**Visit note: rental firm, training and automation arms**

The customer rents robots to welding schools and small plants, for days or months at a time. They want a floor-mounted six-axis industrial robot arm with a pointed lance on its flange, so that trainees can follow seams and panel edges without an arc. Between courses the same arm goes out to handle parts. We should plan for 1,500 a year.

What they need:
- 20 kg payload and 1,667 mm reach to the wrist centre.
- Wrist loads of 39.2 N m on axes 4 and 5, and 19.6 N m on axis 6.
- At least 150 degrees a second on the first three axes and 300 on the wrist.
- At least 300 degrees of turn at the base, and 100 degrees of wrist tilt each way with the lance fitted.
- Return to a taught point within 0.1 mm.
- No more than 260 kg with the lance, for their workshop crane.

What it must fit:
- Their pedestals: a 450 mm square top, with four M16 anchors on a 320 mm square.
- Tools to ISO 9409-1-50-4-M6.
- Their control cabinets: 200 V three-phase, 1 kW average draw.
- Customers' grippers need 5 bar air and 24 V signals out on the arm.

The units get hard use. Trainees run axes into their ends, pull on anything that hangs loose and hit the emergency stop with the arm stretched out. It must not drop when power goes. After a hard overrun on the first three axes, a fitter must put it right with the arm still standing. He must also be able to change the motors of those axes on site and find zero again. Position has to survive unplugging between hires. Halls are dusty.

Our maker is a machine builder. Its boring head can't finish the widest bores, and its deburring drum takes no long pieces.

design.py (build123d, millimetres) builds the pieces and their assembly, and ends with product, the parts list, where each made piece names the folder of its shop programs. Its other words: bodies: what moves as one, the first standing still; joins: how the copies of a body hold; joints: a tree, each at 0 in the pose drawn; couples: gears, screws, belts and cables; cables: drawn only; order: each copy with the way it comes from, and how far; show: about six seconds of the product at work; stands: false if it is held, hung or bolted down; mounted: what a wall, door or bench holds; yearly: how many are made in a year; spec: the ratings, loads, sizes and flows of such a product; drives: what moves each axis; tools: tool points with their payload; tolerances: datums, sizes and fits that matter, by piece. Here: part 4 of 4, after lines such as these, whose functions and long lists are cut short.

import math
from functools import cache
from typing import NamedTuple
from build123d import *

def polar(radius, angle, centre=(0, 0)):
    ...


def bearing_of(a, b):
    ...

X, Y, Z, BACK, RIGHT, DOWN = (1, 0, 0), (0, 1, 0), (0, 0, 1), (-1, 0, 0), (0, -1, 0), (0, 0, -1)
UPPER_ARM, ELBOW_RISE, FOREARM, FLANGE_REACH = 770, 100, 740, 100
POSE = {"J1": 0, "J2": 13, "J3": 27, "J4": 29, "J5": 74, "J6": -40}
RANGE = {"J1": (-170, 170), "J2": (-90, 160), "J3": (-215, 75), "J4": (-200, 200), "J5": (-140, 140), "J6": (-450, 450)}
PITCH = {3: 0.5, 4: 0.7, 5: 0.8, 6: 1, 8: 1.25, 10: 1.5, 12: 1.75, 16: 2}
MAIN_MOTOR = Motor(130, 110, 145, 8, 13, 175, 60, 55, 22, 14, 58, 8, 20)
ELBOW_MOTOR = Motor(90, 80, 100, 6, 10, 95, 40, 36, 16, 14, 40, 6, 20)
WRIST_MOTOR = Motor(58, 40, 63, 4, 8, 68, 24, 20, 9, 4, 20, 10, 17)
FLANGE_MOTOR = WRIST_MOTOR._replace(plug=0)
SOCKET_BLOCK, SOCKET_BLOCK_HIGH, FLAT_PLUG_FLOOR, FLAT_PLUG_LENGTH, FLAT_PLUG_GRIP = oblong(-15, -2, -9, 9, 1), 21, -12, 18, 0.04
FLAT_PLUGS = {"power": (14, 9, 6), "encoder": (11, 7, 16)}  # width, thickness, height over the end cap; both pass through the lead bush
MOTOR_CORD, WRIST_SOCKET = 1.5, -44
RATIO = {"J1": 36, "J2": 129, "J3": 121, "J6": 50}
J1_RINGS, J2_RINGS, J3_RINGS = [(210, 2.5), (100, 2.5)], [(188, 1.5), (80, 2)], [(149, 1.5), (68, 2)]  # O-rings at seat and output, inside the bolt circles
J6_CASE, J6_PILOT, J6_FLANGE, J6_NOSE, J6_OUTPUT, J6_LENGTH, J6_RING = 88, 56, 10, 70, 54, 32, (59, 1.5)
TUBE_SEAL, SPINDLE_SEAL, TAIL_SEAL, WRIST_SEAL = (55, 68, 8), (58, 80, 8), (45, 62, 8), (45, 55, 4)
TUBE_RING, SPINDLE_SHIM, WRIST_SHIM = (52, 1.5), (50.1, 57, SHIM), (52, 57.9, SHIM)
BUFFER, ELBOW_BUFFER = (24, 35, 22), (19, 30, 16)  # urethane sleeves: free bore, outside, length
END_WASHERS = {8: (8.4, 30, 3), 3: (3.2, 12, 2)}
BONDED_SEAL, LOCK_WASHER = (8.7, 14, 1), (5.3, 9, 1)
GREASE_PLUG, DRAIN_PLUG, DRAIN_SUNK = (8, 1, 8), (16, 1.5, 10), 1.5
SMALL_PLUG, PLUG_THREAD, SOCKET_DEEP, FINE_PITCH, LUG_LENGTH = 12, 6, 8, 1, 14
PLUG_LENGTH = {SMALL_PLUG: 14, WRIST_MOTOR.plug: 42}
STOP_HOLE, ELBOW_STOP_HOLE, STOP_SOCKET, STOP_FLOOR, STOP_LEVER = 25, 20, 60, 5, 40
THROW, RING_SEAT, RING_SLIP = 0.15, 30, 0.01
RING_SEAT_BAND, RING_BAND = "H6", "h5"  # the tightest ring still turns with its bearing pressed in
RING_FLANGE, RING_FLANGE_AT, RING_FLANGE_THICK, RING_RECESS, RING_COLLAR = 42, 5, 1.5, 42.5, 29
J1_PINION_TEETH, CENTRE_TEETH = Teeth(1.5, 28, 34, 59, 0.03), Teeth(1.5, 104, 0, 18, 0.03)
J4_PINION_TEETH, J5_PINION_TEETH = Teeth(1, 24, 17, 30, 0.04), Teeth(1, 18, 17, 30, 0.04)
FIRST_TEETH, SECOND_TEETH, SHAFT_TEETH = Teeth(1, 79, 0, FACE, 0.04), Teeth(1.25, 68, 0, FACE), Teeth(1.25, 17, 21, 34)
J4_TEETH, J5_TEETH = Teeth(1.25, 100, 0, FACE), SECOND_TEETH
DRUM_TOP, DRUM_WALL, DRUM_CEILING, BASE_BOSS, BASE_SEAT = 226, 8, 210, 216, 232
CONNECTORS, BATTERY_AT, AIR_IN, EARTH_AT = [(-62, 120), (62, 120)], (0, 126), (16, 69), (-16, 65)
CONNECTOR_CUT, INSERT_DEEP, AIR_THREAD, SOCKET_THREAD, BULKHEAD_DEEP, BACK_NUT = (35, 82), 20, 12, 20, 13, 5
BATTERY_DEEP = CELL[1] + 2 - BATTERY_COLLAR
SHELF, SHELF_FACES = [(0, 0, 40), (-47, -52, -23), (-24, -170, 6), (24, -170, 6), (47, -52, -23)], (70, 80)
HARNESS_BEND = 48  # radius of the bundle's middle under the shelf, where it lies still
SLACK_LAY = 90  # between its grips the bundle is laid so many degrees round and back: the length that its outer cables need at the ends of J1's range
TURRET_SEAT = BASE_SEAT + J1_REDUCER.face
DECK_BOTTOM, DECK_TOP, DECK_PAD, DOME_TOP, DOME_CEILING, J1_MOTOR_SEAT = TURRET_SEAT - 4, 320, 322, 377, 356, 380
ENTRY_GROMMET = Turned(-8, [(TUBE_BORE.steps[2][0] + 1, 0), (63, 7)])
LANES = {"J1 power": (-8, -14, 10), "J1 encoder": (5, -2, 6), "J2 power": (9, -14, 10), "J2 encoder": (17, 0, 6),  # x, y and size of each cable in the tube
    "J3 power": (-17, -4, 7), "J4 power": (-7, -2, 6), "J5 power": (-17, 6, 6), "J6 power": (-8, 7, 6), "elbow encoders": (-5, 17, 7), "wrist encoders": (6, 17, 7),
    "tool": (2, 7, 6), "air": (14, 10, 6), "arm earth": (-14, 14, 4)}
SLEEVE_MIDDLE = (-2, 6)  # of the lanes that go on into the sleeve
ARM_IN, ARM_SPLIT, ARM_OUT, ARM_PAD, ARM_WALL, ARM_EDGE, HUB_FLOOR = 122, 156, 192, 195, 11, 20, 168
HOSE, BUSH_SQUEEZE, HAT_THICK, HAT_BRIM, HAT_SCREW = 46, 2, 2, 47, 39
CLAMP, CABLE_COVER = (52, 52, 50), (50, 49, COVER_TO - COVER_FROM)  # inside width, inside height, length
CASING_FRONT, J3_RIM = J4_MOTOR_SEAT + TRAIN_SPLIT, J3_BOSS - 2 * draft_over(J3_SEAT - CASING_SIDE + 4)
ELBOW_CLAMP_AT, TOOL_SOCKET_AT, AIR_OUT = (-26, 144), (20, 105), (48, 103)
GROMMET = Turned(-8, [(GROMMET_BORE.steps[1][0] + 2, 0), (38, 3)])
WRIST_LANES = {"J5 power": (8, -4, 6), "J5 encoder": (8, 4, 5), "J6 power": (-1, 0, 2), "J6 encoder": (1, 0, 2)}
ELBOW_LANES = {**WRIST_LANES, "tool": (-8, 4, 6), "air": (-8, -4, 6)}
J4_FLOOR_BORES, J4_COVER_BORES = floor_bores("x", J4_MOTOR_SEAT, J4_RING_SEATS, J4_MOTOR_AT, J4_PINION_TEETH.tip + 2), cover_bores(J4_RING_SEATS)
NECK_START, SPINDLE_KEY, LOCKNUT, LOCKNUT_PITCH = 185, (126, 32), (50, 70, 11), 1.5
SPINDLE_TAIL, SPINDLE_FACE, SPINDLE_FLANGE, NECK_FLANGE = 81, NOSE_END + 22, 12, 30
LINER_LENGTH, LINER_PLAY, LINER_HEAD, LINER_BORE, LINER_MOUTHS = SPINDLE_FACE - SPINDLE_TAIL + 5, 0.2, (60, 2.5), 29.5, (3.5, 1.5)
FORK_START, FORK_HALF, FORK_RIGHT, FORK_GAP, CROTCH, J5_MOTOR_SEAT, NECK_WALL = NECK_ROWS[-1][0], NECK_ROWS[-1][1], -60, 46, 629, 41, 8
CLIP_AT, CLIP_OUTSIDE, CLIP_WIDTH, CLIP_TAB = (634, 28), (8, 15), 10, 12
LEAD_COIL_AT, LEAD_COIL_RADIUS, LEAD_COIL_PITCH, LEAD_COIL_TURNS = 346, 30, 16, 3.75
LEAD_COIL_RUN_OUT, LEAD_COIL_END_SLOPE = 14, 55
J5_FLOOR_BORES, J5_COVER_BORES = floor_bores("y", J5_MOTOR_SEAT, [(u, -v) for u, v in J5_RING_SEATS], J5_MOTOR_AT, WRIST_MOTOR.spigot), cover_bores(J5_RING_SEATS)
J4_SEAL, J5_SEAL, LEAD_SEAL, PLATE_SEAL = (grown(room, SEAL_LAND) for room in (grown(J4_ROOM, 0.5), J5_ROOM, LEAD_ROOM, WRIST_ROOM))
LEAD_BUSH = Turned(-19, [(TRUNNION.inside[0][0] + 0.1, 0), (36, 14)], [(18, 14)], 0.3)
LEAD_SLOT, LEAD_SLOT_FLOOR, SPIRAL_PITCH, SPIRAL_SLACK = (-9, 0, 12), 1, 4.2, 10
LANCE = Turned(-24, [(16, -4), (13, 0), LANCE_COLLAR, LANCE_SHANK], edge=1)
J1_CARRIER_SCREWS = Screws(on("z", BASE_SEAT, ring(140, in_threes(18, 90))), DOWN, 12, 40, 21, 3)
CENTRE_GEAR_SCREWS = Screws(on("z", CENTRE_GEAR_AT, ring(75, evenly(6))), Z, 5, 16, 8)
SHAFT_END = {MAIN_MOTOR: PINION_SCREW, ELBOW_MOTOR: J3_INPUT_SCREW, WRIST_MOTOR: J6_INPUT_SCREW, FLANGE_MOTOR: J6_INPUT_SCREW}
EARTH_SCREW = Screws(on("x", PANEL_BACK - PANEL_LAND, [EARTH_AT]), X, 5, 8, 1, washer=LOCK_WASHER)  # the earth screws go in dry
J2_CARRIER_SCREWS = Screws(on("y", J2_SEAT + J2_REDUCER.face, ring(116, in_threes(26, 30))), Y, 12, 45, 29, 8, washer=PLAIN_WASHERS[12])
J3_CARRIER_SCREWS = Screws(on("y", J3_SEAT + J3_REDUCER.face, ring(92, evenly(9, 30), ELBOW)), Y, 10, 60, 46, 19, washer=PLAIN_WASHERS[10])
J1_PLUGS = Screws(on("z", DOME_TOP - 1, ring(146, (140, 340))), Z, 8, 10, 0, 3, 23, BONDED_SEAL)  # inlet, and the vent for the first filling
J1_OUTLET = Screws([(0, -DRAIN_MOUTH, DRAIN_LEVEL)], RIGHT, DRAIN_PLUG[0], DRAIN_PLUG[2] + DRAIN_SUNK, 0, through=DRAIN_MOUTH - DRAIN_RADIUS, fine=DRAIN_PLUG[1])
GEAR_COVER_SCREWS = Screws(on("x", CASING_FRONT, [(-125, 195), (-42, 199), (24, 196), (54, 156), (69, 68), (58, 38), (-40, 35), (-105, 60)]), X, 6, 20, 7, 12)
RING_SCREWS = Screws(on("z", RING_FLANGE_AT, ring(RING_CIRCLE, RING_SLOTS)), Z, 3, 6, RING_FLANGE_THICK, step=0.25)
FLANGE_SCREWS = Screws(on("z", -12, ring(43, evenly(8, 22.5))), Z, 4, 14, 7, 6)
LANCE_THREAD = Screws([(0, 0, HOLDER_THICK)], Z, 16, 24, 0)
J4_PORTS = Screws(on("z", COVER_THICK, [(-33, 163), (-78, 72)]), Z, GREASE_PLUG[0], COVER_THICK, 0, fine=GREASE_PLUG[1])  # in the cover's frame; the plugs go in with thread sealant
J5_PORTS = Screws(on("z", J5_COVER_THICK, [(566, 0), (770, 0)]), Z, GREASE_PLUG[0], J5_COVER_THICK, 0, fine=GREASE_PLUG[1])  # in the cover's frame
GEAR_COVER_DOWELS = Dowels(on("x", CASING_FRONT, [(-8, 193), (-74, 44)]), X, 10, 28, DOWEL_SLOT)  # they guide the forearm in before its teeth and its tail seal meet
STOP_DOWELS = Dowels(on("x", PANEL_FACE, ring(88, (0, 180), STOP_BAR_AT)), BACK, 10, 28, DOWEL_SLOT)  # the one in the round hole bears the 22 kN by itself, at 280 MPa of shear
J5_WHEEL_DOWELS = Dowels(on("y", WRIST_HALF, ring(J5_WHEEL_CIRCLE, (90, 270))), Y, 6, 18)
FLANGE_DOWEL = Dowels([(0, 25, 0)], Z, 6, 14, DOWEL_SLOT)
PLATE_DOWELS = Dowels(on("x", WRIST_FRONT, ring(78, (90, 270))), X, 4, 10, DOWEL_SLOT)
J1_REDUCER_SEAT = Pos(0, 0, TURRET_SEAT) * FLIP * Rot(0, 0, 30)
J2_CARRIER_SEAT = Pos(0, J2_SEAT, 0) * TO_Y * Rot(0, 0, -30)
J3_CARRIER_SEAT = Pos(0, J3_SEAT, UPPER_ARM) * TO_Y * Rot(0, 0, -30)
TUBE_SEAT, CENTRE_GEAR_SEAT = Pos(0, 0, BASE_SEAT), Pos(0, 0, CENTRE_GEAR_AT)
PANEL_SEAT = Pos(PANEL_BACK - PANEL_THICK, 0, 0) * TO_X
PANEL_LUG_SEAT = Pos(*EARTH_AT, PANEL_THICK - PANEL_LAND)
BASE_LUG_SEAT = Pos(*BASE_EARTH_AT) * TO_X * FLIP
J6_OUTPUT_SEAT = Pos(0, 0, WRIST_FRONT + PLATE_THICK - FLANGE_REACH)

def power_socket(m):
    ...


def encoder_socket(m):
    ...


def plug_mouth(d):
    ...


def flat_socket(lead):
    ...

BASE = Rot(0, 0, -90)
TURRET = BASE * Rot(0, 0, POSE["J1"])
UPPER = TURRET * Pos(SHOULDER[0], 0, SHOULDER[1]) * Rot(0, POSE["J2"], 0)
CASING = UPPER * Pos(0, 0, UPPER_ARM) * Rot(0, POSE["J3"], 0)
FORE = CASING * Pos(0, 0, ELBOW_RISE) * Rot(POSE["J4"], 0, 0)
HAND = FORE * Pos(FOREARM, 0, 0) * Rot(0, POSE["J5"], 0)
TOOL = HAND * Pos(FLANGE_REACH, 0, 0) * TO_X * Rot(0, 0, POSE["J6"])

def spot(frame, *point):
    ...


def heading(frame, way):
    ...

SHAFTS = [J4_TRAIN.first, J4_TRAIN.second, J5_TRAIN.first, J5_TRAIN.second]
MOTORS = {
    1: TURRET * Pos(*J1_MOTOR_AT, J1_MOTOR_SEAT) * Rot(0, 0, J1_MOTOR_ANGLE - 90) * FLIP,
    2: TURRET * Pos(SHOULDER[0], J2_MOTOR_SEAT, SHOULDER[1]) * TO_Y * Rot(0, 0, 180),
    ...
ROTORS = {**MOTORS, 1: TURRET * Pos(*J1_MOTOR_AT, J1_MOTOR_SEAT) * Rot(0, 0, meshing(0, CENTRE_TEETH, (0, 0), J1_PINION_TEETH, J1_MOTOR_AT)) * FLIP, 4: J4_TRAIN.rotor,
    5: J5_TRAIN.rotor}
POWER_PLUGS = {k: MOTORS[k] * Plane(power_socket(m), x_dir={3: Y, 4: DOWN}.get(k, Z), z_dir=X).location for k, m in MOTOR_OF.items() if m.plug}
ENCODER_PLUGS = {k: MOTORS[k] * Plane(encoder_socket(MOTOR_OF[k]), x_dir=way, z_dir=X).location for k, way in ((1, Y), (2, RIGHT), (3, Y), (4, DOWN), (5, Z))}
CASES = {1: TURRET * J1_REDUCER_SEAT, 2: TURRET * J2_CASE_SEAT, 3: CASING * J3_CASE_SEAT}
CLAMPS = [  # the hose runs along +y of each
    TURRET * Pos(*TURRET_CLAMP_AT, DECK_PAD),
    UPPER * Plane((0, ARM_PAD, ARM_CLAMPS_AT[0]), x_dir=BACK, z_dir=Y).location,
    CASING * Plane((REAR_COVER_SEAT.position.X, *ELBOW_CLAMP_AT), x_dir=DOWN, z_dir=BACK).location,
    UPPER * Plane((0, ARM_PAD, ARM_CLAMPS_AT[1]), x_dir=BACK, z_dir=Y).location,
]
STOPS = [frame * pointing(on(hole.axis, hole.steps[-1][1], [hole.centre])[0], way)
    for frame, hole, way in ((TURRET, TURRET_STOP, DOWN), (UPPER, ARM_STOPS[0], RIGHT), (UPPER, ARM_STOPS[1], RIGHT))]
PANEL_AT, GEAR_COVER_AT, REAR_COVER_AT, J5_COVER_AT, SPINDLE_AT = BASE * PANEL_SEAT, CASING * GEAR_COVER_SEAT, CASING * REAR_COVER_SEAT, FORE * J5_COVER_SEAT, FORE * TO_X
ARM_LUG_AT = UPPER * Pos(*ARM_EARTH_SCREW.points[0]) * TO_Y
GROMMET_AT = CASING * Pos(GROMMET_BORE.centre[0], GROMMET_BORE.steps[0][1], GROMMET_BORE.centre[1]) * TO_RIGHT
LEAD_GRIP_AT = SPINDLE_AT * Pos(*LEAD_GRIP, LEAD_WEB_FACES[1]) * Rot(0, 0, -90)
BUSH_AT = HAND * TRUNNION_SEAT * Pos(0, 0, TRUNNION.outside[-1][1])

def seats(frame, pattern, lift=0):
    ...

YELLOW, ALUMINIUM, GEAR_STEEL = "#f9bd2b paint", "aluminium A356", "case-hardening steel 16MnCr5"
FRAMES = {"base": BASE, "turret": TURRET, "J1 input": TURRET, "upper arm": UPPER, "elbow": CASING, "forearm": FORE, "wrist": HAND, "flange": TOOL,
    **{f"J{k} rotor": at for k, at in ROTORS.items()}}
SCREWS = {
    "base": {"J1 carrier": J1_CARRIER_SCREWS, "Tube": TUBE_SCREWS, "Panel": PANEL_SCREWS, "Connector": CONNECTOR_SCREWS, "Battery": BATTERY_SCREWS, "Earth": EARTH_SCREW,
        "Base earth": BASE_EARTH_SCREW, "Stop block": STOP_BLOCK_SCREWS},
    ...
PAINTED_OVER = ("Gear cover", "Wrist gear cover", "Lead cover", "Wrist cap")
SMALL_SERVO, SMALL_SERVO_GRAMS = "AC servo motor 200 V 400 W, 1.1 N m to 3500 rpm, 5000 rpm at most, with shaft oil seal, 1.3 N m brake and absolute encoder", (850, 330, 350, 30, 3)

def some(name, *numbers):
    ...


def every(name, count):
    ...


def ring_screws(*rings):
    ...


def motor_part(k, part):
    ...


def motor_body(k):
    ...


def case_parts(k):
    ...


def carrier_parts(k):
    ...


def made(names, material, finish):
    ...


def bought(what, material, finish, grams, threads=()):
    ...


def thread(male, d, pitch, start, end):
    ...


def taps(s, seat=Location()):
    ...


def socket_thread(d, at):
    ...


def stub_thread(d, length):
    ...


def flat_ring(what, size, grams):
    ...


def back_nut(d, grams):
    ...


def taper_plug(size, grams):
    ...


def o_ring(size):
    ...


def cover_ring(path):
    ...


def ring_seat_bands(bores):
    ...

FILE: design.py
def motor_pieces(size, m, what, grams):
    small = m is WRIST_MOTOR
    power, signal = (socket_thread(m.plug, power_socket(m)), socket_thread(SMALL_PLUG, encoder_socket(m))) if m.plug else ((), ())
    return {
        f"{size} motor stator": bought(what, "steel", "black paint", grams[0], power if small else ()),
        f"{size} motor rotor": bought(what, "steel", "steel", grams[1], taps(SHAFT_END[m])),
        f"{size} motor brake": bought(what, "steel", "black paint", grams[2], () if small else power),
        f"{size} motor encoder": bought(what, "PBT-GF30", "#c4202a plastic", grams[3], signal),
        f"{size} motor encoder board": bought(what, "FR4", "green plastic", grams[4]),
        f"{size} motor O-ring": o_ring((m.spigot + 3, MOTOR_CORD)),
    }


def reducer_pieces(k, what, rings, grams, carrier, gear=()):
    return {
        f"J{k} reducer case": bought(what, "steel", "black paint", grams[0]),
        f"J{k} reducer carrier": bought(what, "steel", "blackened steel", grams[1], carrier),
        f"J{k} main bearing": bought(what, "steel", "steel", grams[2]),
        f"J{k} cycloidal disc": bought(what, "steel", "steel", grams[3]),
        f"J{k} eccentric": bought(what, "steel", "steel", grams[4]),
        f"J{k} input gear": bought(what, "steel", "steel", grams[5], gear),
        f"J{k} case O-ring": o_ring(rings[0]),
        f"J{k} carrier O-ring": o_ring(rings[1]),
    }


PIECES = {
    **made(["Base", "Turret"], "cast iron", YELLOW),
    # The aluminium castings are solution treated and aged to T6 at the foundry, before they are machined
    **made(["Upper arm", "Elbow casing", "Gear cover", "Forearm", "Wrist gear cover", "Lead cover", "Wrist housing", "Wrist cap"], ALUMINIUM, YELLOW),
    # Bores, journals and flanks are ground after hardening
    **made(["Centre gear", "J1 pinion", "J4 pinion", "J5 pinion", "Countershaft", "First wheel", "Second wheel", "J4 wheel", "J5 wheel"], GEAR_STEEL, "steel"),
    **made(["Cable tube", "Spindle spacer", "Bearing spacer", "Trunnion", "Eccentric ring"], "steel C45", "steel"),
    **made(["Stop pin", "Stop block", "Elbow stop pin"], "structural steel S355", "blackened steel"),
    **made(["Lead bush", "Spindle liner"], "acetal (POM)", "black plastic"),
    **made(["Spindle"], "alloy steel 42CrMo4", "steel"),
    **made(["Tool flange"], "steel C45", "blackened steel"),
    **made(["J6 motor plate"], "aluminium 6061-T6", YELLOW),
    **made(["Tool adapter"], "aluminium 6061-T6", "#2b3136 anodised aluminium"),
    **made(["Tool holder"], "aluminium 6061-T6", "#c47a5a anodised aluminium"),
    **made(["Lance"], "stainless steel 420", "stainless steel"),
    **made(["End plate"], "stainless steel 304", "stainless steel"),
    **made(["Connector panel", "Cable guard"], "structural steel S355", YELLOW),
    **made(["Cable cover", "Hose clamp", "Rear cover"], "steel DC01", YELLOW),
    **made(["Rear gasket", "Cap gasket", "Panel gasket"], "rubber NBR", "black rubber"),
    **motor_pieces("Main", MAIN_MOTOR, "AC servo motor 200 V 2.5 kW, 12 N m to 2000 rpm, 4000 rpm at most, with shaft oil seal, 22 N m brake and absolute encoder", (7000, 2800, 2300, 200, 12)),
    **motor_pieces("Elbow", ELBOW_MOTOR, "AC servo motor 200 V 1 kW, 4.5 N m to 2100 rpm, 4000 rpm at most, with shaft oil seal, 8 N m brake and absolute encoder", (2900, 1100, 1100, 110, 6)),
    **motor_pieces("Wrist", WRIST_MOTOR, SMALL_SERVO, SMALL_SERVO_GRAMS),
    **motor_pieces("Flange", FLANGE_MOTOR, SMALL_SERVO + ", sockets at the rear", SMALL_SERVO_GRAMS),
    **reducer_pieces(1, "hollow cycloidal reducer 36:1, 980 N m, with main bearings and lip seal", J1_RINGS, (9600, 4300, 450, 1100, 170, 1900),
        carrier=taps(J1_CARRIER_SCREWS, J1_REDUCER_SEAT), gear=taps(CENTRE_GEAR_SCREWS, CENTRE_GEAR_SEAT)),
    **reducer_pieces(2, "cycloidal reducer 129:1, 1225 N m, with main bearings and lip seal", J2_RINGS, (5000, 4700, 350, 1200, 200, 600),
        carrier=taps(J2_CARRIER_SCREWS, J2_CARRIER_SEAT)),
    **reducer_pieces(3, "cycloidal reducer 121:1, 600 N m, with main bearings and lip seal", J3_RINGS, (3700, 2900, 280, 520, 130, 330),
        carrier=taps(J3_CARRIER_SCREWS, J3_CARRIER_SEAT)),
    **{f"J6 {name}": bought("strain wave reducer size 20, 50:1, 33 N m, with cross-roller bearing and lip seal", "steel", "blackened steel", grams, threads)
        for name, grams, threads in (("circular spline", 540, ()), ("flexspline", 270, taps(FLANGE_SCREWS, J6_OUTPUT_SEAT)), ("wave generator", 110, ()))},
    **{f"Shaft bearing {part}": {"bought": "BEARING 6000"} for part in ("inner", "outer")},
    **{f"Spindle bearing {part}": bought("angular contact ball bearing 7010, 25 degrees, 50 x 80 x 16", "steel", "steel", grams) for part, grams in (("inner", 110), ("outer", 150))},
    **{f"Wrist bearing {part}": bought("sealed ball bearing 61809, 45 x 58 x 7", "steel", "steel", grams) for part, grams in (("inner", 17), ("outer", 23))},
    **{f"Centre bearing {part}": bought("ball bearing 61817, 85 x 110 x 13", "steel", "steel", grams) for part, grams in (("inner", 120), ("outer", 150))},
    **{f"{name} seal": bought("radial lip seal {} x {} x {}".format(*size), "rubber NBR", "black rubber", grams)
        for name, size, grams in (("Tube", TUBE_SEAL, 18), ("Spindle", SPINDLE_SEAL, 26), ("Tail", TAIL_SEAL, 16), ("Wrist", WRIST_SEAL, 6))},
    "J6 O-ring": o_ring(J6_RING),
    "Tube O-ring": o_ring(TUBE_RING),
    **{f"{name} O-ring": cover_ring(path) for name, path in (("J4 cover", J4_SEAL), ("J5 cover", J5_SEAL), ("Lead cover", LEAD_SEAL), ("Plate", PLATE_SEAL))},
    "Sealing cap": bought("rubber-clad end cap 20 x 3", "rubber NBR", "black rubber", 2),
    "Locknut": bought("self-locking bearing locknut M50x1.5", "steel", "steel", 140, [thread(False, LOCKNUT[0], LOCKNUT_PITCH, (0, 0, 0), (0, 0, LOCKNUT[2]))]),
    "Spindle key": bought("parallel key DIN 6885 A 14x9x32", "steel", "steel", 29),
    "Wheel key": bought("parallel key DIN 6885 A 4x4x10", "steel", "steel", 1),
    "Pinion washer": flat_ring("shaft end washer", END_WASHERS[8], 15),
    **{f"J{k} pinion washer": flat_ring("shaft end washer", END_WASHERS[3], 1.6) for k in (4, 5)},
    "J2 carrier washer": {"bought": f"ISO7089 M{J2_CARRIER_SCREWS.d}", "finish": "blackened steel"},
    "J3 carrier washer": {"bought": f"ISO7089 M{J3_CARRIER_SCREWS.d}", "finish": "blackened steel"},
    "Sealing washer": flat_ring("bonded sealing washer", BONDED_SEAL, 0.7),
    **{f"{name} washer": flat_ring("ribbed lock washer", LOCK_WASHER, 0.3) for name in ("Earth", "Base earth", "Arm earth")},
    "Spindle shim": flat_ring("bearing shim", SPINDLE_SHIM, 1.4),
    "Wrist shim": flat_ring("bearing shim", WRIST_SHIM, 1.2),
    **{name: {"bought": f"ISO2338 {s.d}x{s.length}"} for name, s in (("Gear cover dowel", GEAR_COVER_DOWELS), ("Dowel", FLANGE_DOWEL), ("Wrist dowel", PLATE_DOWELS),
        ("J5 wheel dowel", J5_WHEEL_DOWELS), ("Stop dowel", STOP_DOWELS))},
    "Grease plug": taper_plug(GREASE_PLUG, 2),
    "Drain plug": taper_plug(DRAIN_PLUG, 12),
    "Ring screw, thread lock": {"bought": f"ISO7380 M{RING_SCREWS.d}x{RING_SCREWS.length}", "finish": "blackened steel"},
    "Sealing bolt": {"bought": "ISO4762 M8x10"},
    "Stop buffer": bought("urethane sleeve {} x {} x {}, 95 Shore A".format(*BUFFER), "TPU", "black rubber", 13),
    "Elbow stop buffer": bought("urethane sleeve {} x {} x {}, 95 Shore A".format(*ELBOW_BUFFER), "TPU", "black rubber", 8),
    **{f"{name} grommet": bought("split multi-cable grommet for a 58 mm hole", "rubber NBR", "black rubber", 45) for name in ("Entry", "Base")},
    "Hose bush": bought("split rubber clamp insert for a 46 mm conduit", "rubber NBR", "black rubber", 65),
    "Lead clip": bought("nylon P-clip for flat cable", "PA6", "black plastic", 2),
    **{name: bought("split multi-cable sealing grommet for a 32 mm hole", "rubber NBR", "black rubber", 11) for name in ("Grommet", "Forearm grommet")},
    "Power connector": bought("keyed modular bulkhead connector size 16B, 500 V, 6 poles 40 A, 24 poles 16 A and earth bar", "aluminium", "grey paint", 260),
    "Signal connector": bought("keyed bulkhead connector size 16B, 72 poles, 250 V 10 A", "aluminium", "grey paint", 240),
    "Battery box": bought("panel battery holder for four C cells, 6 V, with contacts, 0.5 A resettable fuse and lid", "ABS", "black plastic", 70),
    "Battery lid": bought("panel battery holder for four C cells, 6 V, with contacts, 0.5 A resettable fuse and lid", "ABS", "black plastic", 20),
    "Cell": bought("alkaline cell LR14 (C) 1.5 V", "steel", "steel", 68),
    "Earth lug": bought("earth ring terminal M5, 4 mm2", "copper", "tin", 1),
    "Air union": bought("push-in bulkhead air union M12x1 for a 6 mm tube", "brass", "nickel", 18, stub_thread(AIR_THREAD, BULKHEAD_DEEP)),
    "Tool socket": bought("keyed round socket M20, 24 V tool signals", "brass", "nickel", 45, stub_thread(SOCKET_THREAD, BULKHEAD_DEEP)),
    "Union nut": back_nut(AIR_THREAD, 5),
    "Socket nut": back_nut(SOCKET_THREAD, 8),
    "Power plug": bought("keyed angle plug M20, 6 poles, 500 V 40 A", "zinc", "dark grey paint", 90, stub_thread(MAIN_MOTOR.plug, -PLUG_THREAD)),
    "Angle plug": bought("keyed angle plug M12, 8 poles, screened, 30 V 2 A", "PA6", "black plastic", 22, stub_thread(SMALL_PLUG, -PLUG_THREAD)),
    "Straight plug": bought("keyed straight plug M12, 8 poles, screened, 30 V 2 A", "PA6", "black plastic", 12, stub_thread(SMALL_PLUG, -PLUG_THREAD)),
    **{f"J{k} power plug": bought(f"keyed {form} plug M17, 6 poles and earth, 630 V 14 A", "zinc", "dark grey paint", 45, stub_thread(WRIST_MOTOR.plug, -PLUG_THREAD))
        for k, form in ((4, "angle"), (5, "straight"))},
    "J6 power plug": bought("keyed crimp plug, 6 poles, 600 V 9 A", "PA6", "white plastic", 3),
    "J6 encoder plug": bought("keyed crimp plug, 8 poles, 50 V 2 A", "PA6", "black plastic", 2),
    **{f"{name} screw": {"bought": f"ISO4762 M{s.d}x{s.length}", "finish": YELLOW if name in PAINTED_OVER else "blackened steel"} for patterns in SCREWS.values()
        for name, s in patterns.items()},
}
PIECES["Lance"]["threads"] = [thread(True, LANCE_THREAD.d, PITCH[LANCE_THREAD.d], (0, 0, LANCE.start), (0, 0, LANCE.outside[0][1]))]
PIECES["Tool holder"]["threads"] = taps(LANCE_THREAD)
TOLERANCES = {
    "Elbow casing": ring_seat_bands(J4_FLOOR_BORES),
    "Gear cover": ring_seat_bands(J4_COVER_BORES),
    "Forearm": ring_seat_bands(J5_FLOOR_BORES),
    "Wrist gear cover": ring_seat_bands(J5_COVER_BORES),
    "Eccentric ring": {"features": [{"at": [(RING_SEAT - RING_SLIP) / 2, 0, RING_FLANGE_AT / 2], "size": RING_BAND}]},
}

# ---- Bodies, joins and joints

SHAFT_BODIES = ["J4 first shaft", "J4 second shaft", "J5 first shaft", "J5 second shaft"]
SHAFT_WHEELS = ["First wheel-1", "Second wheel-1", "First wheel-2", "Second wheel-2"]
STOP_PINS, STOP_BUFFERS = ([*every(f"Stop {part}", 2), f"Elbow stop {part}-1"] for part in ("pin", "buffer"))
BODIES = {
    "base": [],
    "turret": ["Turret-1", *case_parts(1), *case_parts(2), "J1 case O-ring-1", "J2 case O-ring-1", "Tube seal-1", *motor_body(1), *motor_body(2),
        *every("Main motor O-ring", 2), *every("Power plug", 2), *every("Angle plug", 2),
        "Cable guard-1", "Hose clamp-1", "Hose bush-1", "Stop pin-1", "Stop buffer-1", "Centre bearing inner-1", "Entry grommet-1", *every("Sealing bolt", 3), *every("Sealing washer", 3)],
    "upper arm": ["Upper arm-1", *carrier_parts(2), *carrier_parts(3), "J2 carrier O-ring-1", "J3 carrier O-ring-1", "Cable cover-1", "Hose clamp-2", "Hose bush-2",
        "Earth lug-2", "Hose clamp-4", "Hose bush-4", "Stop buffer-2", "Stop pin-2", "Elbow stop buffer-1", "Elbow stop pin-1",
        *some("Sealing bolt", 4, 5), *some("Sealing washer", 4, 5)],
    "elbow": ["Elbow casing-1", *case_parts(3), "J3 case O-ring-1", *motor_body(3), *motor_body(4), "Elbow motor O-ring-1", "Wrist motor O-ring-1", "Power plug-3",
        *some("Angle plug", 3, 4), "J4 power plug-1", "Gear cover-1", "J4 cover O-ring-1", "Rear gasket-1",
        *every("Eccentric ring", 4), *ring_screws(1, 2, 3, 4), *every("Shaft bearing outer", 4), *every("Spindle bearing outer", 2),
        "Tail seal-1", "Spindle seal-1", *every("Gear cover dowel", 2), *every("Grease plug", 2),
        "Sealing bolt-6", "Sealing washer-6", "Rear cover-1", "Grommet-1", "Tool socket-1", "Socket nut-1", "Air union-2", "Union nut-2", "Hose clamp-3", "Hose bush-3"],
    "forearm": ["Forearm-1", "Spindle-1", "Spindle key-1", "J4 wheel-1", "Spindle spacer-1", "Locknut-1", *every("Spindle bearing inner", 2), *motor_body(5),
        "Wrist motor O-ring-2", "Straight plug-1", "J5 power plug-1", "Wrist gear cover-1", "J5 cover O-ring-1", "Lead cover O-ring-1", "Spindle shim-1", "Bearing spacer-1",
        "Lead cover-1", "Lead clip-1", *some("Shaft bearing outer", 5, 6, 7, 8), *every("Wrist bearing outer", 2), "Wrist shim-1", *every("Wrist seal", 2), *every("Dowel", 2),
        *some("Grease plug", 3, 4), *some("Eccentric ring", 5, 6, 7, 8), *ring_screws(5, 6, 7, 8), "Spindle liner-1", "Forearm grommet-1"],
    "wrist": ["Wrist housing-1", "J5 wheel-1", "Trunnion-1", "Lead bush-1", *every("Wrist bearing inner", 2), "Wrist cap-1", "J6 motor plate-1", "J6 circular spline-1", "J6 O-ring-1",
        *motor_body(6), "Flange motor O-ring-1", "J6 power plug-1", "J6 encoder plug-1", "Cap gasket-1", "Plate O-ring-1", *every("Wrist dowel", 2),
        *every("J5 wheel dowel", 2)],
    "flange": ["Tool flange-1", "J6 flexspline-1", "Sealing cap-1", *some("Dowel", 3, 4, 5), "Wrist dowel-3", "Tool adapter-1", "Tool holder-1", "End plate-1", "Lance-1"],
    "J1 input": ["J1 input gear-1", "Centre gear-1", "Centre bearing outer-1"],
    **{f"J{k} rotor": [motor_part(k, "rotor"), f"J{k} {hub}-1"] for k, hub in enumerate(["pinion", "input gear", "input gear", "pinion", "pinion", "wave generator"], 1)},
    **{name: [f"Countershaft-{n}", f"Wheel key-{n}", SHAFT_WHEELS[n - 1], *some("Shaft bearing inner", 2 * n - 1, 2 * n)] for n, name in enumerate(SHAFT_BODIES, 1)},
}
for _body, _patterns in SCREWS.items():
    BODIES[_body] += [copy for name, s in _patterns.items() for copy in every(f"{name} screw", len(s.points))]
    BODIES[_body] += [copy for name, s in _patterns.items() if any(s.washer) for copy in every(f"{name} washer", len(s.points))]
BODIES["base"].insert(0, "Base-1")

# Seals, end cap and dowels are sold oversize for their seats, and drawn at their nominal size
PRESSED = [
    ("Tube seal-1", "Turret-1"), ("Spindle seal-1", "Gear cover-1"), ("Tail seal-1", "Elbow casing-1"), *zip(every("Wrist seal", 2), ["Forearm-1"] * 2),
    ("Sealing cap-1", "J6 flexspline-1"),
    *zip(every("Gear cover dowel", 2) + every("Dowel", 5), ["Elbow casing-1"] * 2 + ["Forearm-1"] * 2 + ["Tool flange-1"] + ["Tool adapter-1"] * 2),
    *zip(every("Wrist dowel", 3), ["Wrist housing-1"] * 2 + ["J6 flexspline-1"]),
    *zip(every("J5 wheel dowel", 2) + every("Stop dowel", 2), ["J5 wheel-1"] * 2 + ["Base-1"] * 2),
    *zip(STOP_BUFFERS, STOP_PINS), ("Forearm grommet-1", "Forearm-1"),
    ("Entry grommet-1", "Turret-1"), ("Base grommet-1", "Base-1"), ("Grommet-1", "Elbow casing-1"), ("Lead bush-1", "Trunnion-1"),
    *((f"J6 {lead} plug-1", "Flange motor encoder-1") for lead in FLAT_PLUGS),
    *zip(SHAFT_WHEELS, every("Countershaft", 4)),
    ("Centre bearing outer-1", "Centre gear-1"),
    *zip(every("Shaft bearing outer", 8), every("Eccentric ring", 8)),
    *zip(every("Spindle bearing outer", 2), ["Gear cover-1"] * 2),
    *zip(every("Wrist bearing outer", 2), ["Forearm-1"] * 2),
]


def hinge(name, parent, moves, frame, way):
    travel = {"range": [end - POSE[name] for end in RANGE[name]]} if name in RANGE else {}
    return {"name": name, "type": "hinge", "on": parent, "moves": moves, "at": spot(frame, 0, 0, 0), "axis": heading(frame, way), **travel}


def geared(follows, drive, pinion, wheel, between):
    return {"follows": follows, "drive": drive, "ratio": -wheel.count / pinion.count, "between": between}


def reduced(follows, drive, sign, between):
    return {"follows": follows, "drive": drive, "ratio": sign * RATIO[drive], "between": between, "unit": True}


def train_couples(k, wheel, pinion):
    n = k - 3
    return [
        geared(f"J{k} second shaft", f"J{k}", SHAFT_TEETH, wheel, [f"Countershaft-{2 * n}", f"J{k} wheel-1"]),
        geared(f"J{k} first shaft", f"J{k} second shaft", SHAFT_TEETH, SECOND_TEETH, [f"Countershaft-{2 * n - 1}", f"Second wheel-{n}"]),
        geared(f"J{k} rotor", f"J{k} first shaft", pinion, FIRST_TEETH, [f"J{k} pinion-1", f"First wheel-{n}"]),
    ]


JOINTS = [
    hinge("J1", "base", "turret", TURRET * Pos(0, 0, (BASE_SEAT + TURRET_SEAT) / 2), Z),
    hinge("J2", "turret", "upper arm", CASES[2], Z),
    hinge("J3", "upper arm", "elbow", CASES[3], Z),
    hinge("J4", "elbow", "forearm", FORE * Pos(CASING_FRONT, 0, 0), X),
    hinge("J5", "forearm", "wrist", HAND, Y),
    hinge("J6", "wrist", "flange", TOOL, Z),
    hinge("J1 input", "turret", "J1 input", TURRET * CENTRE_GEAR_SEAT, Z),
    *(hinge(f"J{k} rotor", parent, f"J{k} rotor", ROTORS[k], DOWN if k == 1 else Z) for k, parent in enumerate(["turret", "turret", "elbow", "elbow", "forearm", "wrist"], 1)),
    *(hinge(name, parent, name, frame, way) for name, parent, frame, way in zip(SHAFT_BODIES, ["elbow", "elbow", "forearm", "forearm"], SHAFTS, [Z, DOWN] * 2)),
]

# ---- Cables


def run(body, *stations):
    """Points of a cable on one link, each (point, direction) in that link's frame."""
    return [[body, spot(FRAMES[body], *point), heading(FRAMES[body], Vector(way).normalized())] for point, way in stations]


def station(body, frame, point, way):
    return [[body, spot(frame, *point), heading(frame, way)]]


def cable(d, through, finish="black rubber"):
    return {"d": d, "finish": finish, "through": through}


def up_the_tube(lane, at, onward, deep=INSERT_DEEP, finish="black rubber"):
    """A cable from the back of the connector panel down under the shelf, up the J1 axis from the base's grommet to the turret's, and onward."""
    (x, y, d), r, (under, over) = LANES[lane], HARNESS_BEND, (ENTRY_GROMMET.start, ENTRY_GROMMET.outside[-1][1])
    lower, upper = ([seat + under, seat + over] for seat in (SHELF_FACES[1], DOME_TOP))
    start, dip = Vector(PANEL_SEAT.position.X + deep, *at), Vector(-r, y, lower[0] - r - x)
    chord = (dip - start).normalized()
    slack = Vector(x, y, (lower[1] + upper[0]) / 2).rotate(Axis.Z, SLACK_LAY)
    return cable(d, [*run("base", (start, X), ((start + dip) / 2, chord * 2 * chord.X - X), (dip, X), *(((x, y, z), Z) for z in lower), (slack, Z)),
        *run("turret", *(((x, y, z), Z) for z in upper)), *onward], finish)


def pole(connector, rise, row=1):
    """A contact; row 1 is nearest to the panel's middle."""
    y, z = CONNECTORS[connector]
    return y - row * math.copysign(10, y), z + rise


def into(body, plug, d):
    return station(body, plug, plug_mouth(d), BACK)

def in_clamp(body, n, end, lane=(0, 0)):
    return station(body, CLAMPS[n], (lane[0], end * (CLAMP[2] / 2 + 2), CLAMP[1] / 2 + lane[1]), Y)


def to_the_sleeve(lane):
    u, v = (at - middle for at, middle in zip(LANES[lane], SLEEVE_MIDDLE))
    return [*run("turret", ((-62, 12 + v, 444 + u), (-1, 0.05, 0)), ((-122 - u, 22 + v, 394 + 0.3 * v), (-0.1, 0.3, -1))), *in_clamp("turret", 0, -1, (-u, v))]


def through_grommet(lane):
    """From the sleeve's end round the casing's corner, and in through its side."""
    x, z, _ = ELBOW_LANES[lane]
    return [*in_clamp("elbow", 2, 1, (-z, x)), *run("elbow", ((-50, -96 - x, 128 + z), (1, 0, -0.4))),
        *(station("elbow", GROMMET_AT, (x, z, face), DOWN)[0] for face in (GROMMET.outside[-1][1], GROMMET.start))]


def down_the_forearm(lane, *onward):
    """Through the spindle's liner, round the coil and through the forearm's grommet: over 1.1 m from grip to grip, or under 180 degrees a metre."""
    (x, z, d), quarters = WRIST_LANES[lane], round(4 * LEAD_COIL_TURNS)
    radius, coil = LEAD_COIL_RADIUS + x, []
    for k in range(quarters + 1):
        end = (k == quarters) - (k == 0)
        across, ahead = polar(1, LEAD_COIL_END_SLOPE if end else bearing_of((0, 0), (2 * math.pi * radius, LEAD_COIL_PITCH)))
        outward, way = Vector(0, *polar(1, 90 * (k - 1))), Vector(ahead, *polar(across, 90 * k))
        coil.append((Vector(X) * (LEAD_COIL_AT + LEAD_COIL_PITCH * k / 4 + LEAD_COIL_RUN_OUT * end) + outward * radius + outward.cross(way) * z, way))
    grip = [station("forearm", LEAD_GRIP_AT, (x, -z, face), Z)[0] for face in (GROMMET.start, GROMMET.outside[-1][1])]
    return cable(d, [*through_grommet(lane), *run("elbow", ((40, -x, ELBOW_RISE + z), X)), *run("forearm", ((SPINDLE_FACE + 10, -x, z), X), *coil), *grip, *onward])


def to_j6(lead, side):
    """A flat lead: through its clip, inward round the clock spring, folded down the trunnion, and back along the motor to its plug under the cap."""
    (centre, _, bend), level, turned = LEAD_SLOT, LEAD_BUSH.outside[-1][1] / 2, 630 + POSE["J5"]
    radius = lambda f: bend - centre + side + SPIRAL_PITCH * f * turned / 360 + SPIRAL_SLACK * f**6
    spiral = [station("forearm" if f > 0.5 else "wrist", BUSH_AT, (*polar(radius(f), 180 + f * turned), level), (*polar(1, 90 + f * turned), 0))[0]
        for f in (k / 12 for k in range(12, -1, -1))]
    slot = [station("wrist", BUSH_AT, (*polar(bend + side, a, (centre, 0)), level), (*polar(1, a - 90), 0))[0] for a in (115, 50)]
    clip, x, y = (FORK_RIGHT - CLIP_OUTSIDE[1] / 2, CLIP_AT[1] + side), centre + bend + side, side - 32
    plug = MOTORS[6] * flat_socket(lead)
    return down_the_forearm(f"J6 {lead}", *run("forearm", ((526, -38, clip[1] - 9), (1, -1.3, 0.4)), ((570, *clip), X), ((CLIP_AT[0] + CLIP_WIDTH, *clip), X)), *spiral, *slot,
        *run("wrist", ((x, -60, 0), Y), ((x, -42, 0), Y), ((-7, y, 0), BACK), ((-56, y, 0), BACK)), *station("wrist", plug, (FLAT_PLUG_LENGTH, 0, 0), BACK))


HOSE_LINE = ARM_PAD + CLAMP[1] / 2
SHOULDER_LOOP = [*in_clamp("turret", 0, 1), *run("turret", ((-62, 232, 338), (1, 0.5, 0.05)), ((50, 248, 426), (0.65, -0.1, 1))),
    *run("upper arm", ((-14, HOSE_LINE + 4, 110), (0.25, -0.06, 1))), *in_clamp("upper arm", 1, -1)]
# 660 long: over the range of J3 it bends to R 100 with the forearm ahead and R 58 folded right back, which is 8 diameters of the thickest cable in it
ELBOW_LOOP = [*run("upper arm", ((33, 272, 749), (0.55, 0.55, 0.6)), ((116, 279, 870), (0.3, -0.45, 0.8))),
    *run("elbow", ((-3, 179, 215), (-0.7, -0.7, 0.05)), ((-71, 110, 188), (-0.45, -0.7, -0.5)))]
# Supply, all from the controller's cabinet by the two connectors at the base:
#   200 V three-phase from the six-axis amplifier, rated / peak: J1 and J2 11 / 33 A (2.5 mm2), J3 5 / 15 A (1.25 mm2), J4 to J6 2.6 / 8 A (0.5 mm2), each with its earth core
#   24 V, 4 A from the amplifier's brake output, two cores in each motor's power lead; the brakes close when it drops
#   5 V, 2 A and serial data for the six encoders, by the signal connector; 6 V from the four cells keeps their count
#   24 V, 1 A and tool signals to the socket at the elbow; tool air, 5 bar, to the union beside it
#   Breaker and fuses of these rails are in the cabinet; base, connector panel and upper arm each have an earth wire and screw, the other links are earthed through their motors.
#   The stop buttons on cabinet and pendant open two contactors ahead of the amplifier and drop the brake output.
# The cables and the air tube that pass J1 are torsion-rated robot types in polyurethane, for +/-720 degrees a metre; between their grips they lie loose and greased, with no ties.
CABLES = [
    # J1 and J2: power with brake, and encoder
    up_the_tube("J1 power", pole(0, -11, -1), [*run("turret", ((-34, -6, 466), (-1, 0.15, 0.8)), ((-104, -20, 500), (-0.8, -0.5, 0.7))),
        *into("turret", POWER_PLUGS[1], MAIN_MOTOR.plug)]),
    up_the_tube("J1 encoder", pole(1, 16), [*run("turret", ((-15, 10, 560), (-0.2, 0.1, 1)), ((-52, 2, 634), (-0.6, -0.7, 0.5))),
        *into("turret", ENCODER_PLUGS[1], SMALL_PLUG)]),
    up_the_tube("J2 power", pole(0, -36), [*run("turret", ((52, -48, 490), (0.4, -0.7, 0.7))), *into("turret", POWER_PLUGS[2], MAIN_MOTOR.plug)]),
    up_the_tube("J2 encoder", pole(1, 5), [*run("turret", ((70, -50, 440), (0.5, -1, 0)), ((90, -190, 444), RIGHT)),
        *into("turret", ENCODER_PLUGS[2], SMALL_PLUG)]),
    # J3 to J6 and the tool, as far as the sleeve: a thin cable for each motor, one for two encoders, tool signals and air
    *(up_the_tube(lane, pole(*contact), to_the_sleeve(lane)) for lane, *contact in (
        ("J3 power", 0, -2, -1), ("J4 power", 0, -26), ("J5 power", 0, 6), ("J6 power", 0, -17), ("tool", 1, -4, 0), ("wrist encoders", 1, -33), ("elbow encoders", 1, -4, -1))),
    up_the_tube("air", AIR_IN, to_the_sleeve("air"), BULKHEAD_DEEP, "blue plastic"),
    # Their soft grey sleeve: the slack loop at the shoulder, the run under the cover, the loop over the elbow. They lie loose in it, so that each bends by itself.
    # They run on unbroken inside it, packed with sponge at each clamp, and come out as the leads below
    cable(HOSE, [
        *in_clamp("turret", 0, -1), *SHOULDER_LOOP, *in_clamp("upper arm", 1, 1),
        *in_clamp("upper arm", 3, -1), *in_clamp("upper arm", 3, 1), *ELBOW_LOOP, *in_clamp("elbow", 2, -1), *in_clamp("elbow", 2, 1),
    ], "#aeb0b2 plastic"),
    # J3 to J6: power with brake, and encoder
    cable(7, [*in_clamp("elbow", 2, 1, (15, -3)), *run("elbow", ((-72, -94, 92), (0.3, -0.5, -1))), *into("elbow", POWER_PLUGS[3], ELBOW_MOTOR.plug)]),
    cable(6, [*in_clamp("elbow", 2, 1, (14, 6)), *run("elbow", ((-80, -118, 96), (0.4, -0.7, -1))), *into("elbow", ENCODER_PLUGS[3], SMALL_PLUG)]),
    cable(6, [*in_clamp("elbow", 2, 1, (10, -13)), *run("elbow", ((-52, -108, 92), (0.5, -0.3, -1)), ((8, -109, 61), X)), *into("elbow", POWER_PLUGS[4], WRIST_MOTOR.plug)]),
    cable(5, [*in_clamp("elbow", 2, 1, (3, 16)), *run("elbow", ((-68, -116, 116), (0.7, -0.2, -0.7))), *into("elbow", ENCODER_PLUGS[4], SMALL_PLUG)]),
    down_the_forearm("J5 power", *station("forearm", POWER_PLUGS[5], (0, 0, PLUG_LENGTH[WRIST_MOTOR.plug]), DOWN)),
    down_the_forearm("J5 encoder", *run("forearm", ((520, -36, 0), (1, -1.5, 0))), *station("forearm", ENCODER_PLUGS[5], (0, 0, PLUG_LENGTH[SMALL_PLUG]), DOWN)),
    to_j6("power", 1),
    to_j6("encoder", -1),
    # Tool signals and tool air
    cable(6, [*through_grommet("tool"), *run("elbow", ((-22, -6, 112), (0, 1, -0.2))), *station("elbow", REAR_COVER_AT, (*TOOL_SOCKET_AT, BULKHEAD_DEEP), DOWN)]),
    cable(6, [*through_grommet("air"), *run("elbow", ((-20, 20, 102), Y)), *station("elbow", REAR_COVER_AT, (*AIR_OUT, BULKHEAD_DEEP), DOWN)], "blue plastic"),
    # Both battery leads, and the earth wires of panel, base and upper arm
    *(cable(2, [*station("base", PANEL_AT, (BATTERY_AT[0] + 14, BATTERY_AT[1] + rise, BATTERY_DEEP), Z), *run("base", ((-140, 36, BATTERY_AT[1] + rise), Y)),
        *station("base", PANEL_AT, (CONNECTORS[1][0], BATTERY_AT[1] + rise, INSERT_DEEP), DOWN)], finish)
      for rise, finish in ((24, "red plastic"), (18, "black plastic"))),
    cable(4, [*station("base", PANEL_AT * PANEL_LUG_SEAT, (0, LUG_LENGTH, EARTH_SCREW.grip), Z), *run("base", ((-148, -42, 68), RIGHT)),
        *station("base", PANEL_AT, (CONNECTORS[0][0] - 8, CONNECTORS[0][1] - 36, INSERT_DEEP), DOWN)], "green plastic"),
    cable(4, [*station("base", BASE * BASE_LUG_SEAT, (0, LUG_LENGTH, EARTH_SCREW.grip), Z),
        *station("base", PANEL_AT, (CONNECTORS[0][0], CONNECTORS[0][1] + 36, INSERT_DEEP), DOWN)], "green plastic"),
    up_the_tube("arm earth", pole(0, 23), [*to_the_sleeve("arm earth"), *SHOULDER_LOOP, *in_clamp("upper arm", 1, 1, (-11, -14)),
        *station("upper arm", ARM_LUG_AT, (0, LUG_LENGTH, EARTH_SCREW.grip + 1), RIGHT)], finish="green plastic"),
]

# ---- Order of assembly


def put(names, frame=None, way=Z, travel=60):
    return {"put": [names] if isinstance(names, str) else names, **({"from": heading(frame, way), "travel": travel} if frame else {})}


def fasten(name, part="screw"):
    body, s = next((body, patterns[name]) for body, patterns in SCREWS.items() if name in patterns)
    return put(every(f"{name} {part}", len(s.points)), FRAMES[body], s.way, s.length + s.sink + 10)


def with_washers(name):
    return [fasten(name, "washer"), fasten(name)]


def group(name, *steps):
    return {"group": name, "steps": list(steps)}


def motor_group(k, *steps):
    return group(f"J{k} motor", put([*motor_body(k), motor_part(k, "rotor")]), put(motor_part(k, "O-ring"), MOTORS[k], Z, 70), *steps)


def wrist_motor(k):
    return motor_group(k, put(f"J{k} pinion-1", ROTORS[k]), *with_washers(f"J{k} pinion"))


def input_motor(k):
    """The reducer's input gear comes loose and goes on the motor, so that the two are changed together from outside."""
    return motor_group(k, put(f"J{k} input gear-1", ROTORS[k]), fasten(f"J{k} input"))


def reducer_group(k, *steps):
    return group(f"J{k} reducer", put([*case_parts(k), *carrier_parts(k), *["J1 input gear-1"] * (k == 1)]), put(f"J{k} case O-ring-1", CASES[k], DOWN),
        put(f"J{k} carrier O-ring-1", CASES[k], Z), *steps)


def bearing(name, n):
    return [f"{name} bearing inner-{n}", f"{name} bearing outer-{n}"]


def shaft_group(n):
    at = SHAFTS[n - 1]
    return group(SHAFT_BODIES[n - 1], put(f"Countershaft-{n}"), put(f"Wheel key-{n}", at, X, 20), put(SHAFT_WHEELS[n - 1], at, DOWN))


def mount(k):
    return [put(f"@J{k} motor", MOTORS[k], DOWN, 300), fasten(f"J{k} motor"), put(f"Power plug-{k}", POWER_PLUGS[k], Z, 10), put(f"Angle plug-{k}", ENCODER_PLUGS[k], Z, 10)]


def stop(k):
    return [group(f"J{k} stop", put(STOP_PINS[k - 1]), put(STOP_BUFFERS[k - 1], STOPS[k - 1], Z, 30)), put(f"@J{k} stop", STOPS[k - 1], Z, STOP_SOCKET + 5)]


def shaft_bearings(frame, way, *numbers):
    return [put(names, frame, way) for n in numbers for names in (f"Eccentric ring-{n}", ring_screws(n), bearing("Shaft", n))]


def clamp(name, *numbers):
    return [*(put(f"Hose {part}-{n}", CLAMPS[n - 1]) for n in numbers for part in ("bush", "clamp")), fasten(name)]


ORDER = [
    # Base and J1
    reducer_group(1, put("Centre gear-1", BASE), fasten("Centre gear"), put(bearing("Centre", 1), BASE)),
    group("turret", put("Turret-1"), put("Tube seal-1", TURRET, DOWN, 100), put("@J1 reducer", TURRET, DOWN, 100), fasten("J1 case")),
    group("cable tube", put("Cable tube-1"), put("Tube O-ring-1", BASE, DOWN, 10)),
    group("base", put("Base-1"), put("@cable tube", BASE), fasten("Tube"), put("@turret", BASE, Z, 170), fasten("J1 carrier")), put("@base"),
    # J2, the turret's motors and the upper arm
    reducer_group(2), put("@J2 reducer", TURRET, Y, 120), fasten("J2 case"), input_motor(2), *mount(2),
    motor_group(1, put("J1 pinion-1", ROTORS[1]), *with_washers("Pinion")), *mount(1),
    put("Upper arm-1", TURRET, Y, 120), *with_washers("J2 carrier"),
    # J3 and the elbow casing
    reducer_group(3), input_motor(3),
    group("elbow", put("Elbow casing-1"), put([*every("Gear cover dowel", 2), "Tail seal-1"], CASING, X, 90), *shaft_bearings(CASING, X, 1, 4),
        put("Grommet-1", CASING, RIGHT, 20), put("@J3 reducer", CASING, Y, 90), fasten("J3 case"), *mount(3)),
    put("@elbow", CASING, RIGHT, 90), *with_washers("J3 carrier"),
    # J4 motor and the countershafts
    wrist_motor(4), put("@J4 motor", CASING, BACK, 260), fasten("J4 motor"), put(["J4 power plug-1", "Angle plug-4"], POWER_PLUGS[4], Z, 10),
    *(shaft_group(n) for n in (1, 2, 3, 4)), put("@J4 first shaft", CASING, X),
    # Wrist and forearm, on the bench
    motor_group(6),
    group("J6 drive", put("J6 motor plate-1"), put("@J6 motor", HAND, BACK), fasten("J6 motor"), put("Plate O-ring-1", HAND, BACK, 140),
        put("J6 wave generator-1", HAND, X), fasten("J6 input")),
    # The wave generator comes loose and goes on the motor, so an anvil stands in the flexspline's empty cup while its dowel is pressed
    group("J6 reducer", put(["J6 flexspline-1", "J6 circular spline-1"]), put("Wrist dowel-3", TOOL), put("J6 O-ring-1", HAND, BACK)),
    group("tool flange", put("Tool flange-1"), put("Dowel-3", TOOL)),
    group(
        "wrist", put("Wrist housing-1"), put(every("Wrist dowel", 2), HAND, X),
        put("@J6 drive", HAND, X, 150), put("@J6 reducer", HAND, X), fasten("J6 case"),
        put("Sealing cap-1", TOOL), put("@tool flange", TOOL), fasten("Flange"),
    ),
    wrist_motor(5),
    group(
        "gear cover", put("Gear cover-1"), put(bearing("Spindle", 1), CASING, X), put("Spindle seal-1", CASING, X),
        put("Bearing spacer-1", CASING, BACK, 80), put("Spindle shim-1", CASING, BACK), put(bearing("Spindle", 2), CASING, BACK),
        *shaft_bearings(CASING, BACK, 2, 3), put("J4 cover O-ring-1", CASING, BACK),
    ),
    group("wrist gear cover", put("Wrist gear cover-1"), *shaft_bearings(FORE, RIGHT, 6, 7), put("J5 cover O-ring-1", FORE, RIGHT)),
    group("J5 wheel", put("J5 wheel-1"), put(every("J5 wheel dowel", 2), FORE, RIGHT)),
    group("spindle", put("Spindle-1"), put("Spindle liner-1", FORE, X, LINER_LENGTH + 5)),
    group(
        "forearm", put("Forearm-1"), put(every("Dowel", 2), FORE, Y), put("Wrist seal-1", FORE, Y), put("Wrist seal-2", FORE, RIGHT),
        put(bearing("Wrist", 1), FORE, Y), put("Wrist shim-1", FORE, RIGHT), put(bearing("Wrist", 2), FORE, RIGHT), *shaft_bearings(FORE, Y, 5, 8),
        put("@wrist", FORE, X, 160), put("@J5 wheel", FORE, Y), fasten("J5 wheel"), put("Trunnion-1", FORE, RIGHT), fasten("Trunnion"), put("Lead bush-1", FORE, RIGHT),
        put("@J5 motor", FORE, RIGHT, 150), fasten("J5 motor"), put("@J5 first shaft", FORE, Y), put("@J5 second shaft", FORE, Y),
        put("@wrist gear cover", FORE, Y), fasten("Wrist gear cover"),
        put("@spindle", FORE, BACK, 100), fasten("Spindle"), put("@gear cover", FORE, BACK, 180), put("@J4 second shaft", FORE, BACK),
        put("Spindle spacer-1", FORE, BACK, 100), put("Spindle key-1", SPINDLE_AT, X), put("J4 wheel-1", FORE, BACK, 90),
        put("Locknut-1", FORE, BACK),
    ),
    put("@forearm", CASING, X, 120),
    *({"put": [f"Gear cover screw-{n}"], "path": [heading(CASING, (40, 0, 0)), heading(CASING, (0, y, z - ELBOW_RISE))]}
      for n, (_, y, z) in enumerate(GEAR_COVER_SCREWS.points, 1)),
    # Harness, covers and grease
    put("Entry grommet-1", TURRET, Z, 20), {"put": ["Base grommet-1"], "path": [heading(BASE, move) for move in ((0, 0, 20), (-230, 0, 0))]},
    # The J5 plug comes on its lead, through the spindle and the web; the split grommet is closed round the leads through the motor's window
    {"put": ["J5 power plug-1"], "path": [*(heading(FORE, move) for move in ((-10, 0, 0), (0, -4, 8), (-90, 0, 0), (0, 7, -8), (-420, 0, 0))),
        heading(CASING, (0, 18, 29)), heading(CASING, (-120, 0, 0))]},
    {"put": ["Forearm grommet-1"], "path": [heading(FORE, move) for move in ((12, 0, 0), (0, -26, 0), (44, 0, 0), (0, -60, 0))]},
    put("Straight plug-1", FORE, BACK, 10), put(["J6 power plug-1", "J6 encoder plug-1"], HAND, RIGHT, 15),
    put("Cap gasket-1", HAND, BACK), put("Wrist cap-1", HAND, BACK), fasten("Wrist cap"), put("Lead clip-1", FORE, RIGHT), fasten("Lead clip"),
    group("lead cover", put("Lead cover-1"), put("Lead cover O-ring-1", FORE, Y)), put("@lead cover", FORE, RIGHT), fasten("Lead cover"),
    group("rear cover", put("Rear cover-1"), put(["Tool socket-1", "Air union-2"], CASING, BACK),
        put(["Socket nut-1", "Union nut-2"], CASING, X)),
    put("Rear gasket-1", CASING, BACK), put("@rear cover", CASING, BACK), fasten("Rear cover"),
    *clamp("Turret clamp", 1), *clamp("Arm clamp", 2, 4), *clamp("Elbow clamp", 3),
    put("Earth lug-2", UPPER, Y), *with_washers("Arm earth"), put("Cable cover-1", UPPER, Y), fasten("Cable cover"),
    *(put(some(f"Sealing {part}", *ports), TURRET, way) for ports, way in (((1, 2), Z), ((3, 6), RIGHT), ((4, 5), Y)) for part in ("washer", "bolt")),
    put(every("Grease plug", 2), CASING, X, 20), put(some("Grease plug", 3, 4), FORE, Y, 20), put("Cable guard-1", TURRET), fasten("Guard"),
    put("Drain plug-1", BASE, RIGHT, 20),
    # The stops go on the finished arm, the way they are renewed
    put(every("Stop dowel", 2), BASE, BACK), put("Stop block-1", BASE, BACK), fasten("Stop block"), *stop(1), fasten("J1 stop"), *stop(2), *stop(3), fasten("Arm stop"),
    # Earth, connector panel and batteries
    put("Earth lug-3", BASE, BACK, 120), *with_washers("Base earth"),
    group(
        "panel", put("Connector panel-1"), put(["Power connector-1", "Signal connector-1", "Air union-1"], BASE, BACK), fasten("Connector"),
        put(["Union nut-1", "Earth lug-1"], BASE, X), *with_washers("Earth"),
    ),
    put("Panel gasket-1", BASE, BACK), put("@panel", BASE, BACK), fasten("Panel"),
    put("Battery box-1", BASE, BACK, 80), put(every("Cell", 4), BASE, BACK, 80), put("Battery lid-1", BASE, BACK), fasten("Battery"),
    # The tool
    group("tool adapter", put("Tool adapter-1"), put(some("Dowel", 4, 5), TOOL)), put("@tool adapter", TOOL), fasten("Adapter"), put("Tool holder-1", TOOL), fasten("Holder"),
    put("End plate-1", TOOL, BACK), fasten("End plate"), put("Lance-1", TOOL),
]

product = {
    "name": "Six-axis industrial robot arm, 20 kg, 1667 mm reach, with lance",
    "yearly": 1500,
    "pieces": PIECES,
    "tolerances": TOLERANCES,
    "bodies": BODIES,
    "joins": [[a, b, "press"] for a, b in PRESSED],
    "joints": JOINTS,
    "couples": [
        reduced("J1 input", "J1", -1, ["J1 input gear-1", "J1 reducer carrier-1"]),
        geared("J1 rotor", "J1 input", J1_PINION_TEETH, CENTRE_TEETH, ["J1 pinion-1", "Centre gear-1"]),
        reduced("J2 rotor", "J2", 1, ["J2 input gear-1", "J2 reducer carrier-1"]),
        reduced("J3 rotor", "J3", -1, ["J3 input gear-1", "J3 reducer carrier-1"]),
        *train_couples(4, J4_TEETH, J4_PINION_TEETH),
        *train_couples(5, J5_TEETH, J5_PINION_TEETH),
        reduced("J6 rotor", "J6", -1, ["J6 wave generator-1", "J6 flexspline-1"]),
    ],
    # Ratios in all: 133.7, 129, 121, 77.5, 70.2 and 50. Each rating is the lesser of the reducer's and of 80% of motor torque times ratio.
    # The peaks are current limits, set to what reducers, teeth and bearings bear. J1 to J3 have stop pins beyond their ranges; the wrist ends by software.
    "drives": [{"joint": f"J{k}", "by": [motor_part(k, "stator"), motor_part(k, "rotor")], "rated": rated, "peak": peak, "speed": speed, "brake": True}
               for k, (rated, peak, speed) in enumerate([(980, 2450, 165), (1225, 3060, 165), (435, 1300, 175), (68, 140, 350), (61, 95, 340), (33, 73, 520)], 1)],
    "tools": [{"on": "Tool flange-1", "at": spot(TOOL, 0, 0, 0), "payload_kg": 20}],
    "cables": CABLES,
    "order": ORDER,
    "show": [
        {"move": {"J1": -22, "J2": 9, "J3": -9, "J4": 12, "J5": -8, "J6": -50}, "seconds": 1},
        {"move": {"J1": 0, "J2": 5, "J3": -13, "J4": -29, "J5": -16, "J6": 0}, "seconds": 1},
        {"move": {"J1": 26, "J2": 12, "J3": -11, "J4": -66, "J5": -8, "J6": 70}, "seconds": 1},
        {"move": {"J1": 48, "J2": -22, "J3": -24, "J4": -29, "J5": -150, "J6": 220}, "seconds": 1.5},
        {"move": {"J1": 0, "J2": 0, "J3": 0, "J4": 0, "J5": 0, "J6": 0}, "seconds": 1.5},
    ],
    "stands": False,
    "mounted": ["Base-1"],
    "spec": {"grams": 222500, "volts": 200, "watts": 1000, "mates": [["Tool flange-1", "PCD 50"]],
             "loads": [{"in": bath, "bar": 1} for bath in ("Base-1", "Turret-1", "Gear cover-1", "Wrist gear cover-1")]  # the grease baths while they are filled
             + [{"joint": joint, "newton_metres": load} for joint, load in (("J4", 39.2), ("J5", 39.2), ("J6", 19.6))],
             "flows": [{"of": "grease", "bar": 1, "in": spot(inlet, 0, 0, 0), "out": spot(outlet, 0, 0, 0)} for inlet, outlet in (
                 (seats(TURRET, J1_PLUGS, -10)[0], *seats(BASE, J1_OUTLET, -20)), seats(GEAR_COVER_AT, J4_PORTS, -10), seats(J5_COVER_AT, J5_PORTS, -10))]},
}
